We need a sealing mat for the 96-well polypropylene plates our customers store samples in: one mat that plugs all 96 round wells, so nothing evaporates, spills or gets into the next well. It's used once and thrown away. We expect to sell 500,000 a year. The wells sit on the standard 9 mm grid, 8 rows by 12, centred on a 127.76 x 85.48 mm plate. Their mouths measure 6.85 to 7.0 mm and have flat, level rims. Grippers handle the plates, so stay at least 3 mm inside the plate's edge all round, and add no more than 2 mm to a stack.

One person closes the plate by thumb, with no more than 40 N on any press, and no heat or glue. They sample through the mat with needles of 0.5 to 1.3 mm. Piercing should take under 10 N, and the needle mustn't drag the seal out when it leaves. Afterwards the mat comes off by hand with 15 N at most. People must be able to see which way round it goes.

It will see water, ethanol, isopropanol and DMSO, from -20 to +55 °C. Nobody will autoclave it. The hard case is ethanol: closed at 20 °C with 0.4 ml of air above the liquid, then warmed to 55 °C. The wells should stay shut, and on wet rims too, because people splash.

# The design

## What warm ethanol does to a closed well

The seal has to hold against gas pressure, and the plug itself causes part of that pressure. A plug 3 mm long fills about 0.105 ml of the well, of which 0.09 ml is swept after it has sealed. The air is therefore squeezed from about 0.384 to 0.295 ml. Warming adds expansion and ethanol vapour:

95 kPa × 0.384/0.295 × 328/293 + 37 kPa vapour − 101 kPa ≈ 75 kPa above ambient.

On a 6.9 mm bore (37 mm²) that is 2.8 N pushing each plug out.

Thumb force pulls the other way: more grip holds more pressure but makes the mat harder to press on and peel off. The mouths also vary by 0.15 mm, so the grip must not depend steeply on diameter.

## Closing 96 wells with one thumb

| Choice | Alternative | Why it loses |
|---|---|---|
| Limp web, plugs pressed in two at a time | Stiff sheet that seats all plugs together | At about 6 N of rubbing a plug, 96 need some 580 N |
| Hollow plug | Solid plug of the same diameter | Squeezed 5.5%, it presses on the bore with about 0.4 MPa × 37 mm² = 15 N, so two plugs rub with 30 N at a friction of 1, against 12 N for hollow ones. The needle must also cut 4 mm of rubber |
| Long smooth band | Raised bead round the plug | The bead is an undercut in the mould and holds the mat in the cups |
| Plug 3 mm long | Plug 5 mm long | It squeezes the air to 0.22 ml and raises the warm pressure to about 120 kPa |
| Peel tabs at two corners | Full-width pull tongue | Pulled straight, it draws eight plugs at once: 8 × 6 N = 48 N, against 15 N allowed |

A solid plug with only 0.2 mm of interference would be easier to press in. In a 7.0 mm mouth it would have 0.1 mm left, and a plug moulded 0.1 mm small would not seal at all.

## A plug that tightens under pressure

The plug is 7.3 mm across at its foot, 0.4 mm over a 6.9 mm bore. The interference is 0.45 mm in the tightest mouth and 0.3 mm in the widest. The band is 1.9 mm high, of which about 1.7 mm is straight.

The wall is 0.7 mm thick at the foot. The pocket's floor is rounded at R1.5, which thickens the wall to about 1 mm at the top of the band. I estimate a radial force of 6 N a plug, still to be tested. At a friction of 0.6 that gives 3.6 N of hold when cold. If the rubber loses half its stiffness at 55 °C, the hold falls to 1.8 N, less than the 2.8 N pushing out.

The end of the plug has to make up the difference. It is a low crown, 0.3 mm high, bulging into the well. Pressure flattens it, which spreads the band against the bore. The thick, rounded corner carries that spread into the band.

Above the band, a 0.8 mm nose at 20° to the axis leads the plug in. Its R0.7 shoulder starts at about 5.9 mm diameter, so a plug nearly 0.5 mm off-centre still enters the tightest mouth.

The band meets the web square, with no fillet to ride on the rim. The web lands flat and stops the travel.

## The needle's way through

Each pocket is open at the back, 5.9 mm across and 3.3 mm deep. A 0.5 mm chamfer widens its mouth to 6.9 mm and leads the needle in. The crown is 0.7 mm thick at its centre, and that is all the needle cuts. The web bears on the rim meanwhile, so the plug is not driven down the well.

Neighbouring pocket mouths leave 2.1 mm of flat land between them.

## Getting it off, and the right way round

The web is 1 mm thick and 120.5 × 78 mm. At the column 12 end a notch 5 mm deep, 44 mm wide at its floor and 55 mm at its mouth, leaves a tab at each corner. The tabs reach about 6 mm past the half-pitch line of the end wells, which gives the fingers something to pinch. Pulling one starts the peel at a single corner plug.

At mid-length a tab is 14 mm wide. At the 15 N limit it carries 15/(14 × 1) = 1.1 MPa; it stretches noticeably.

The tabs mark one end. A small cut corner, 1.5 × 3 mm, marks well H1 at the other.

## Rubber, and a mould that leaves the bands clean

Silicone would cover the temperatures, but it lets vapour through much more readily than a thermoplastic elastomer, and its resistance to autoclaving is not needed here. I choose an unpigmented TPE of about 60 Shore A.

At 500,000 a year, injection moulding fits. With a cycle of 30 s, one cavity needs about 4,200 hours a year.

| Piece | Material | Process | What the process asks of the shape |
|---|---|---|---|
| Mat, 1 off | TPE, 60 Shore A | Injection moulding, one cavity with a stripper plate | Parting at the back of the web; sections of 0.7 to 1.1 mm; no undercuts |

- **Cups in the fixed half** form the plugs, so no parting line crosses a band. Bands have 0.5° of draft and the web's edge 3°.
- **Core pins in the moving half** form the pockets, also with 0.5°. Equal drafts keep the wall even up to the pocket's rounded floor, and the mat shrinks onto the pins as the mould opens.
- **Porous steel inserts** form the crowns. Each cup is a blind hole and would otherwise trap air.
- **The stripper plate** pushes on the land between the pockets.
- **Shrinkage** of about 1.5% is 1.5 mm over the 99 mm span, so the tool is cut oversize. The limp web and tapered noses take up a remaining tenth or two.

Nothing is bought in for the mat itself.

## From mould to plate

Mould, strip from the pins, cool flat, trim the gate, inspect for flash and pinholes, then bag. The user turns the mat plugs down, starts one end column and works towards the other end.

## Check against the brief

Forces marked "est." are estimates still to be tested.

| Target | Verdict |
|---|---|
| 96 wells, 9 mm grid, mouths 6.85 to 7.0 mm | Met: interference at the foot is 0.3 to 0.45 mm. Tightness to be tested |
| 3 mm inside the plate's edge | Met by the mat, but not with the clamped cover on: 3.6 mm at the ends, 3.7 mm at the sides |
| 2 mm added to a stack | Met by the mat, but not with the clamped cover on: 1 mm of web, plus up to 0.25 mm of spring-back (est.) |
| Thumb press up to 40 N, no heat or glue | No heat or glue: met. Force to be tested: 13 N sliding and 30 N at the stop for two plugs (est.). The cover's clamps must also close within 40 N a press |
| Piercing under 10 N | To be tested: 6 N (est.) |
| Needle leaves the seal in place | To be tested: 1.5 N of drag against 1.8 to 3.6 N of dry hold at nominal size (est.). Missed at 55 °C by a dry plug 0.1 mm small in a 7.0 mm mouth: 1.8 N × 0.2/0.4 = 0.9 N of hold (est.). Missed on wet rims at 55 °C: at most 27 kPa × 37 mm² = 1 N of hold. A wet or loose plug may lift, so the mat must be held down, but not by fingers beside the needle |
| Peel up to 15 N | To be tested: about 9 N (est.) |
| Way round visible | Met by eye only; a reversed mat still fits |
| -20 to +55 °C, four liquids | To be tested by soaking and cold storage |
| Ethanol at 55 °C, dry rims | To be tested at nominal size: holds 115 to 125 kPa (est.) against 75. Missed at the worst fit: a plug 0.1 mm small in a 7.0 mm mouth holds 66 kPa (est.) |
| Ethanol at 55 °C, wet rims | Missed: holds 21 to 27 kPa (est.). Needs clamping, as below |
| 500,000 a year | Met on one cavity at a 30 s cycle |

I can't accept the wet-rim shortfall: plugs that lift at 55 °C let out ethanol vapour, which can catch fire. Curing it by friction needs about three times the grip (75 against 21 to 27 kPa), which would take the peel from about 9 N well past 15 N. Instead, before release the mat needs a clamped cover, not modelled here, that lets needles through and presses with more than 96 × 75 kPa × 38.5 mm² = 277 N (7.0 mm mouths), during sampling and from before warming until the plate has cooled. It is still to be tested for holding wet and loose plugs down, at 55 °C and as needles leave, and for what the plate can bear; while it is on, the plate can't be stacked or gripped. That stays open: the cover must be brought within the 3 mm and 2 mm limits, or the buyer must say whether stacking and grippers can wait until it is off.

The pierced hole nearly closes but does not count as tight, so a sampled well can still lose vapour, ethanol's included. Either a closure for pierced wells has to be designed, or we must ask the buyer whether any plate is kept or warmed after sampling.

design.py (build123d, millimetres) builds the pieces and their assembly, and ends with product, the parts list, where each made piece names the folder of its shop programs. Its other words: bodies: what moves as one, the first standing still; lifted: off the floor for this move; order: each copy with the way it comes from, and how far; show: about six seconds of the product at work; limbs: a latch, tab or flap that bends as part of its piece; yearly: how many are made in a year; spec: the ratings, loads, sizes and flows of such a product.

FILE: design.py
"""Pierceable sealing mat for a 96-well storage plate with round wells, lying plugs up."""
from math import radians, tan

from build123d import *


# Plug array to ANSI/SLAS 4, centred on the web
PITCH = 9
COLUMNS, ROWS = 12, 8

# Web, inside the ANSI/SLAS 1 footprint of 127.76 x 85.48
LENGTH, WIDTH = 120.5, 78
WEB = 1  # thickness
EDGE_DRAFT = 3
CORNER_R = 2.5
CUT_X, CUT_Y = 1.5, 3  # the cut corner lies at well H1 in use
NOTCH_DEPTH, NOTCH_FLOOR, NOTCH_MOUTH = 5, 44, 55  # leaves a peel tab on each side
BLEND_R = 1  # at the notch and the cut corner

# Plug: a thin cup with a tapered nose that leads it in and a long band that seals in the well.
# Pressure in the well flattens its low crown, which spreads the band and tightens its grip.
WELL_D = 6.9  # round-well polypropylene storage plates, with mouths of 6.85 to 7.0
INTERFERENCE = 0.4  # on the diameter, taken up as ring strain in the wall
PLUG_D = WELL_D + INTERFERENCE  # the band meets the web square, so that the web lands on the rims
BAND, NOSE, CROWN = 1.9, 0.8, 0.3  # heights, from the web up
DRAFT = 0.5  # of band and pocket
NOSE_ANGLE = 20  # to the axis
KNEE_R, SHOULDER_R = 1, 0.7  # at the foot and the top of the nose

# Pocket in the back of each plug: lets the band give and guides a needle
WALL = 0.7  # of the band, and of the crown that the needle pierces
POCKET_R = 1.5  # stiffens the corner through which the crown spreads the band
MOUTH_CHAMFER = 0.5  # leads a needle in

PLUG_HEIGHT = BAND + NOSE + CROWN
HEIGHT = WEB + PLUG_HEIGHT
POCKET_D, POCKET_DEPTH = PLUG_D - 2 * WALL, HEIGHT - WALL
SPAN_X, SPAN_Y = (COLUMNS - 1) * PITCH, (ROWS - 1) * PITCH
NOTCH_X = LENGTH / 2 - NOTCH_DEPTH
TAB_TIP = [LENGTH / 2, (WIDTH + NOTCH_MOUTH) / 4, WEB / 2]
NEEDLE_LENGTH, NEEDLE_TRAVEL = 25, 6  # the user's needle
NEEDLE_HUB = [-SPAN_X / 2, -SPAN_Y / 2, POCKET_DEPTH - NEEDLE_LENGTH]  # with its point on the floor of pocket A1
BEND_X = (SPAN_X + PITCH) / 2  # the free edge beyond the last column of plugs
PICK_ANGLE, FOLD_ANGLE = 45, 90  # of the tab end, positive toward the plugs


def crowned_boss(d, foot, flanks):
    """A round on z = foot with a low crown: a plug, or the pocket in it. flanks: (height, taper, radius at its top)."""
    corners = [(d / 2, foot)]
    for height, taper, _ in flanks:
        r, z = corners[-1]
        corners.append((r - height * tan(radians(taper)), z + height))
    apex = (0, corners[-1][1] + CROWN)
    with BuildPart() as boss:
        with BuildSketch(Plane.XZ) as half:
            with BuildLine():
                Polyline(apex, (0, foot), *corners)
                TangentArc(apex, corners[-1], tangent=(1, 0))
            make_face()
            for corner, (_, _, radius) in zip(corners[1:], flanks):
                fillet(half.vertices().sort_by_distance(corner)[0], radius)
        revolve(axis=Axis.Z)
    return boss.part


def make_mat():
    x, y = LENGTH / 2, WIDTH / 2
    plug = crowned_boss(PLUG_D, WEB, [(BAND, DRAFT, KNEE_R), (NOSE, NOSE_ANGLE, SHOULDER_R)])
    pocket = crowned_boss(POCKET_D, 0, [(POCKET_DEPTH - CROWN, DRAFT, POCKET_R)])
    with BuildPart() as mat:
        with BuildSketch() as outline:
            Polygon((-x, -y), (x, -y), (x, y), (CUT_X - x, y), (-x, y - CUT_Y), align=None)
            fillet(outline.vertices().sort_by_distance((-x, y))[2:], CORNER_R)
            fillet(outline.vertices().sort_by_distance((-x, y))[:2], BLEND_R)
            Polygon((x, NOTCH_MOUTH / 2), (NOTCH_X, NOTCH_FLOOR / 2), (NOTCH_X, -NOTCH_FLOOR / 2),
                    (x, -NOTCH_MOUTH / 2), align=None, mode=Mode.SUBTRACT)
            fillet(outline.vertices().sort_by_distance((x, 0))[:4], BLEND_R)
        extrude(amount=WEB, taper=EDGE_DRAFT)
        with GridLocations(PITCH, PITCH, COLUMNS, ROWS):
            add(plug)
            add(pocket, mode=Mode.SUBTRACT)
        mouths = mat.edges().filter_by(lambda edge: edge.is_closed).group_by(Axis.Z)[0]
        chamfer(mouths, MOUTH_CHAMFER)
    return mat.part


if __name__ == "__main__":
    assembly = Compound(children=[
        Location((0, 0, 0)) * make_mat(),  # Mat-1
    ])

STORAGE_PLATE = f"96-well polypropylene storage plate, round wells of {WELL_D} at the mouth"
product = {
    "name": "96-well round plug sealing mat",
    "yearly": 500000,
    "pieces": {"Mat": {"folder": "mat", "material": "TPE", "finish": "#e2e1de plastic"}},  # 60 Shore A
    "bodies": {"mat": ["Mat-1"]},
    # The end folds away from the plugs once the mat is lifted off the bench and seated on its plate
    "limbs": [{"name": "tab end", "of": "Mat-1", "box": [[BEND_X, -WIDTH, -WEB], [LENGTH, WIDTH, HEIGHT + WEB]],
               "at": [BEND_X, 0, WEB / 2], "axis": [0, -1, 0], "range": [-FOLD_ANGLE, FOLD_ANGLE], "lifted": True}],
    "order": [{"put": ["Mat-1"]}],
    "show": [{"move": {"tab end": angle}, "seconds": 2} for angle in (PICK_ANGLE, FOLD_ANGLE, 0)],
    "spec": {
        "size": [LENGTH, WIDTH, HEIGHT],
        "grams": 12,
        "mates": [["Mat-1", "pitch 9"]],
        "wetted": ["Mat-1"],
        "meets": ["water", "ethanol", "isopropanol", "DMSO"],
        "range_c": [-20, 55],
        "acts": [
            # Flat on the bench, the tab is first hooked up by its edge with a nail, then pinched
            {"act": "thin pick", "joint": "tab end", "from": 0, "to": PICK_ANGLE, "grip": "Mat-1", "at": TAB_TIP,
             "by": ["tab end"], "curve": [[0, 0], [PICK_ANGLE, 0.15]], "source": "worked"},
            # A thumb covers two plugs; it works down each column, and from column to column
            {"act": "press two plugs in", "mate": STORAGE_PLATE, "from": 0, "to": PLUG_HEIGHT,
             "grip": "Mat-1", "at": [-SPAN_X / 2, 0, 0], "hold": STORAGE_PLATE,
             "by": ["two plugs rubbing in their wells", "back pressure", "web landing on the rims"],
             "curve": [[0, 0], [0.7, 0], [1.3, 10], [1.7, 8.5], [2.9, 13], [PLUG_HEIGHT, 30]],
             "source": "worked, at a friction of 1; the rise at the stop estimated"},
            {"act": "pierce a well", "mate": "needle", "from": 0, "to": NEEDLE_TRAVEL,
             "grip": "needle", "at": NEEDLE_HUB, "hold": STORAGE_PLATE,
             "by": ["crown stretching and tearing"],
             "curve": [[0, 0], [1.5, 2], [3, 6], [3.5, 1.5], [NEEDLE_TRAVEL, 1.5]],
             "source": "seller's data for the peak, the rest estimated"},
            {"act": "draw the needle out", "mate": "needle", "from": NEEDLE_TRAVEL, "to": 0,
             "grip": "needle", "at": NEEDLE_HUB, "hold": STORAGE_PLATE,
             "by": ["crown gripping the needle"],
             "curve": [[NEEDLE_TRAVEL, 0], [5, 1.5], [1, 1.5], [0, 0]], "source": "estimated"},
            # The tab folds back almost freely, and no plug moves until it is pulled
            {"act": "fold the tab back", "joint": "tab end", "from": 0, "to": -FOLD_ANGLE,
             "grip": "Mat-1", "at": TAB_TIP, "hold": STORAGE_PLATE,
             "by": ["tab end"], "curve": [[0, 0], [-FOLD_ANGLE, 0.3]], "source": "worked"},
            # The folded tab stretches and draws the corner plug; the peel then widens to all eight rows
            {"act": "seal peel", "mate": STORAGE_PLATE, "from": 0, "to": LENGTH,
             "grip": "Mat-1", "at": TAB_TIP, "hold": STORAGE_PLATE,
             "by": ["web stretching", "plugs leaving their wells one after another", "suction"],
             "curve": [[0, 0.3], [2.5, 6], [5, 3], [SPAN_Y, 9], [SPAN_X, 9], [LENGTH, 0.1]],
             "source": "worked from each plug's pull and stroke, at a friction of 1; the widening estimated"},
        ],
    },
}
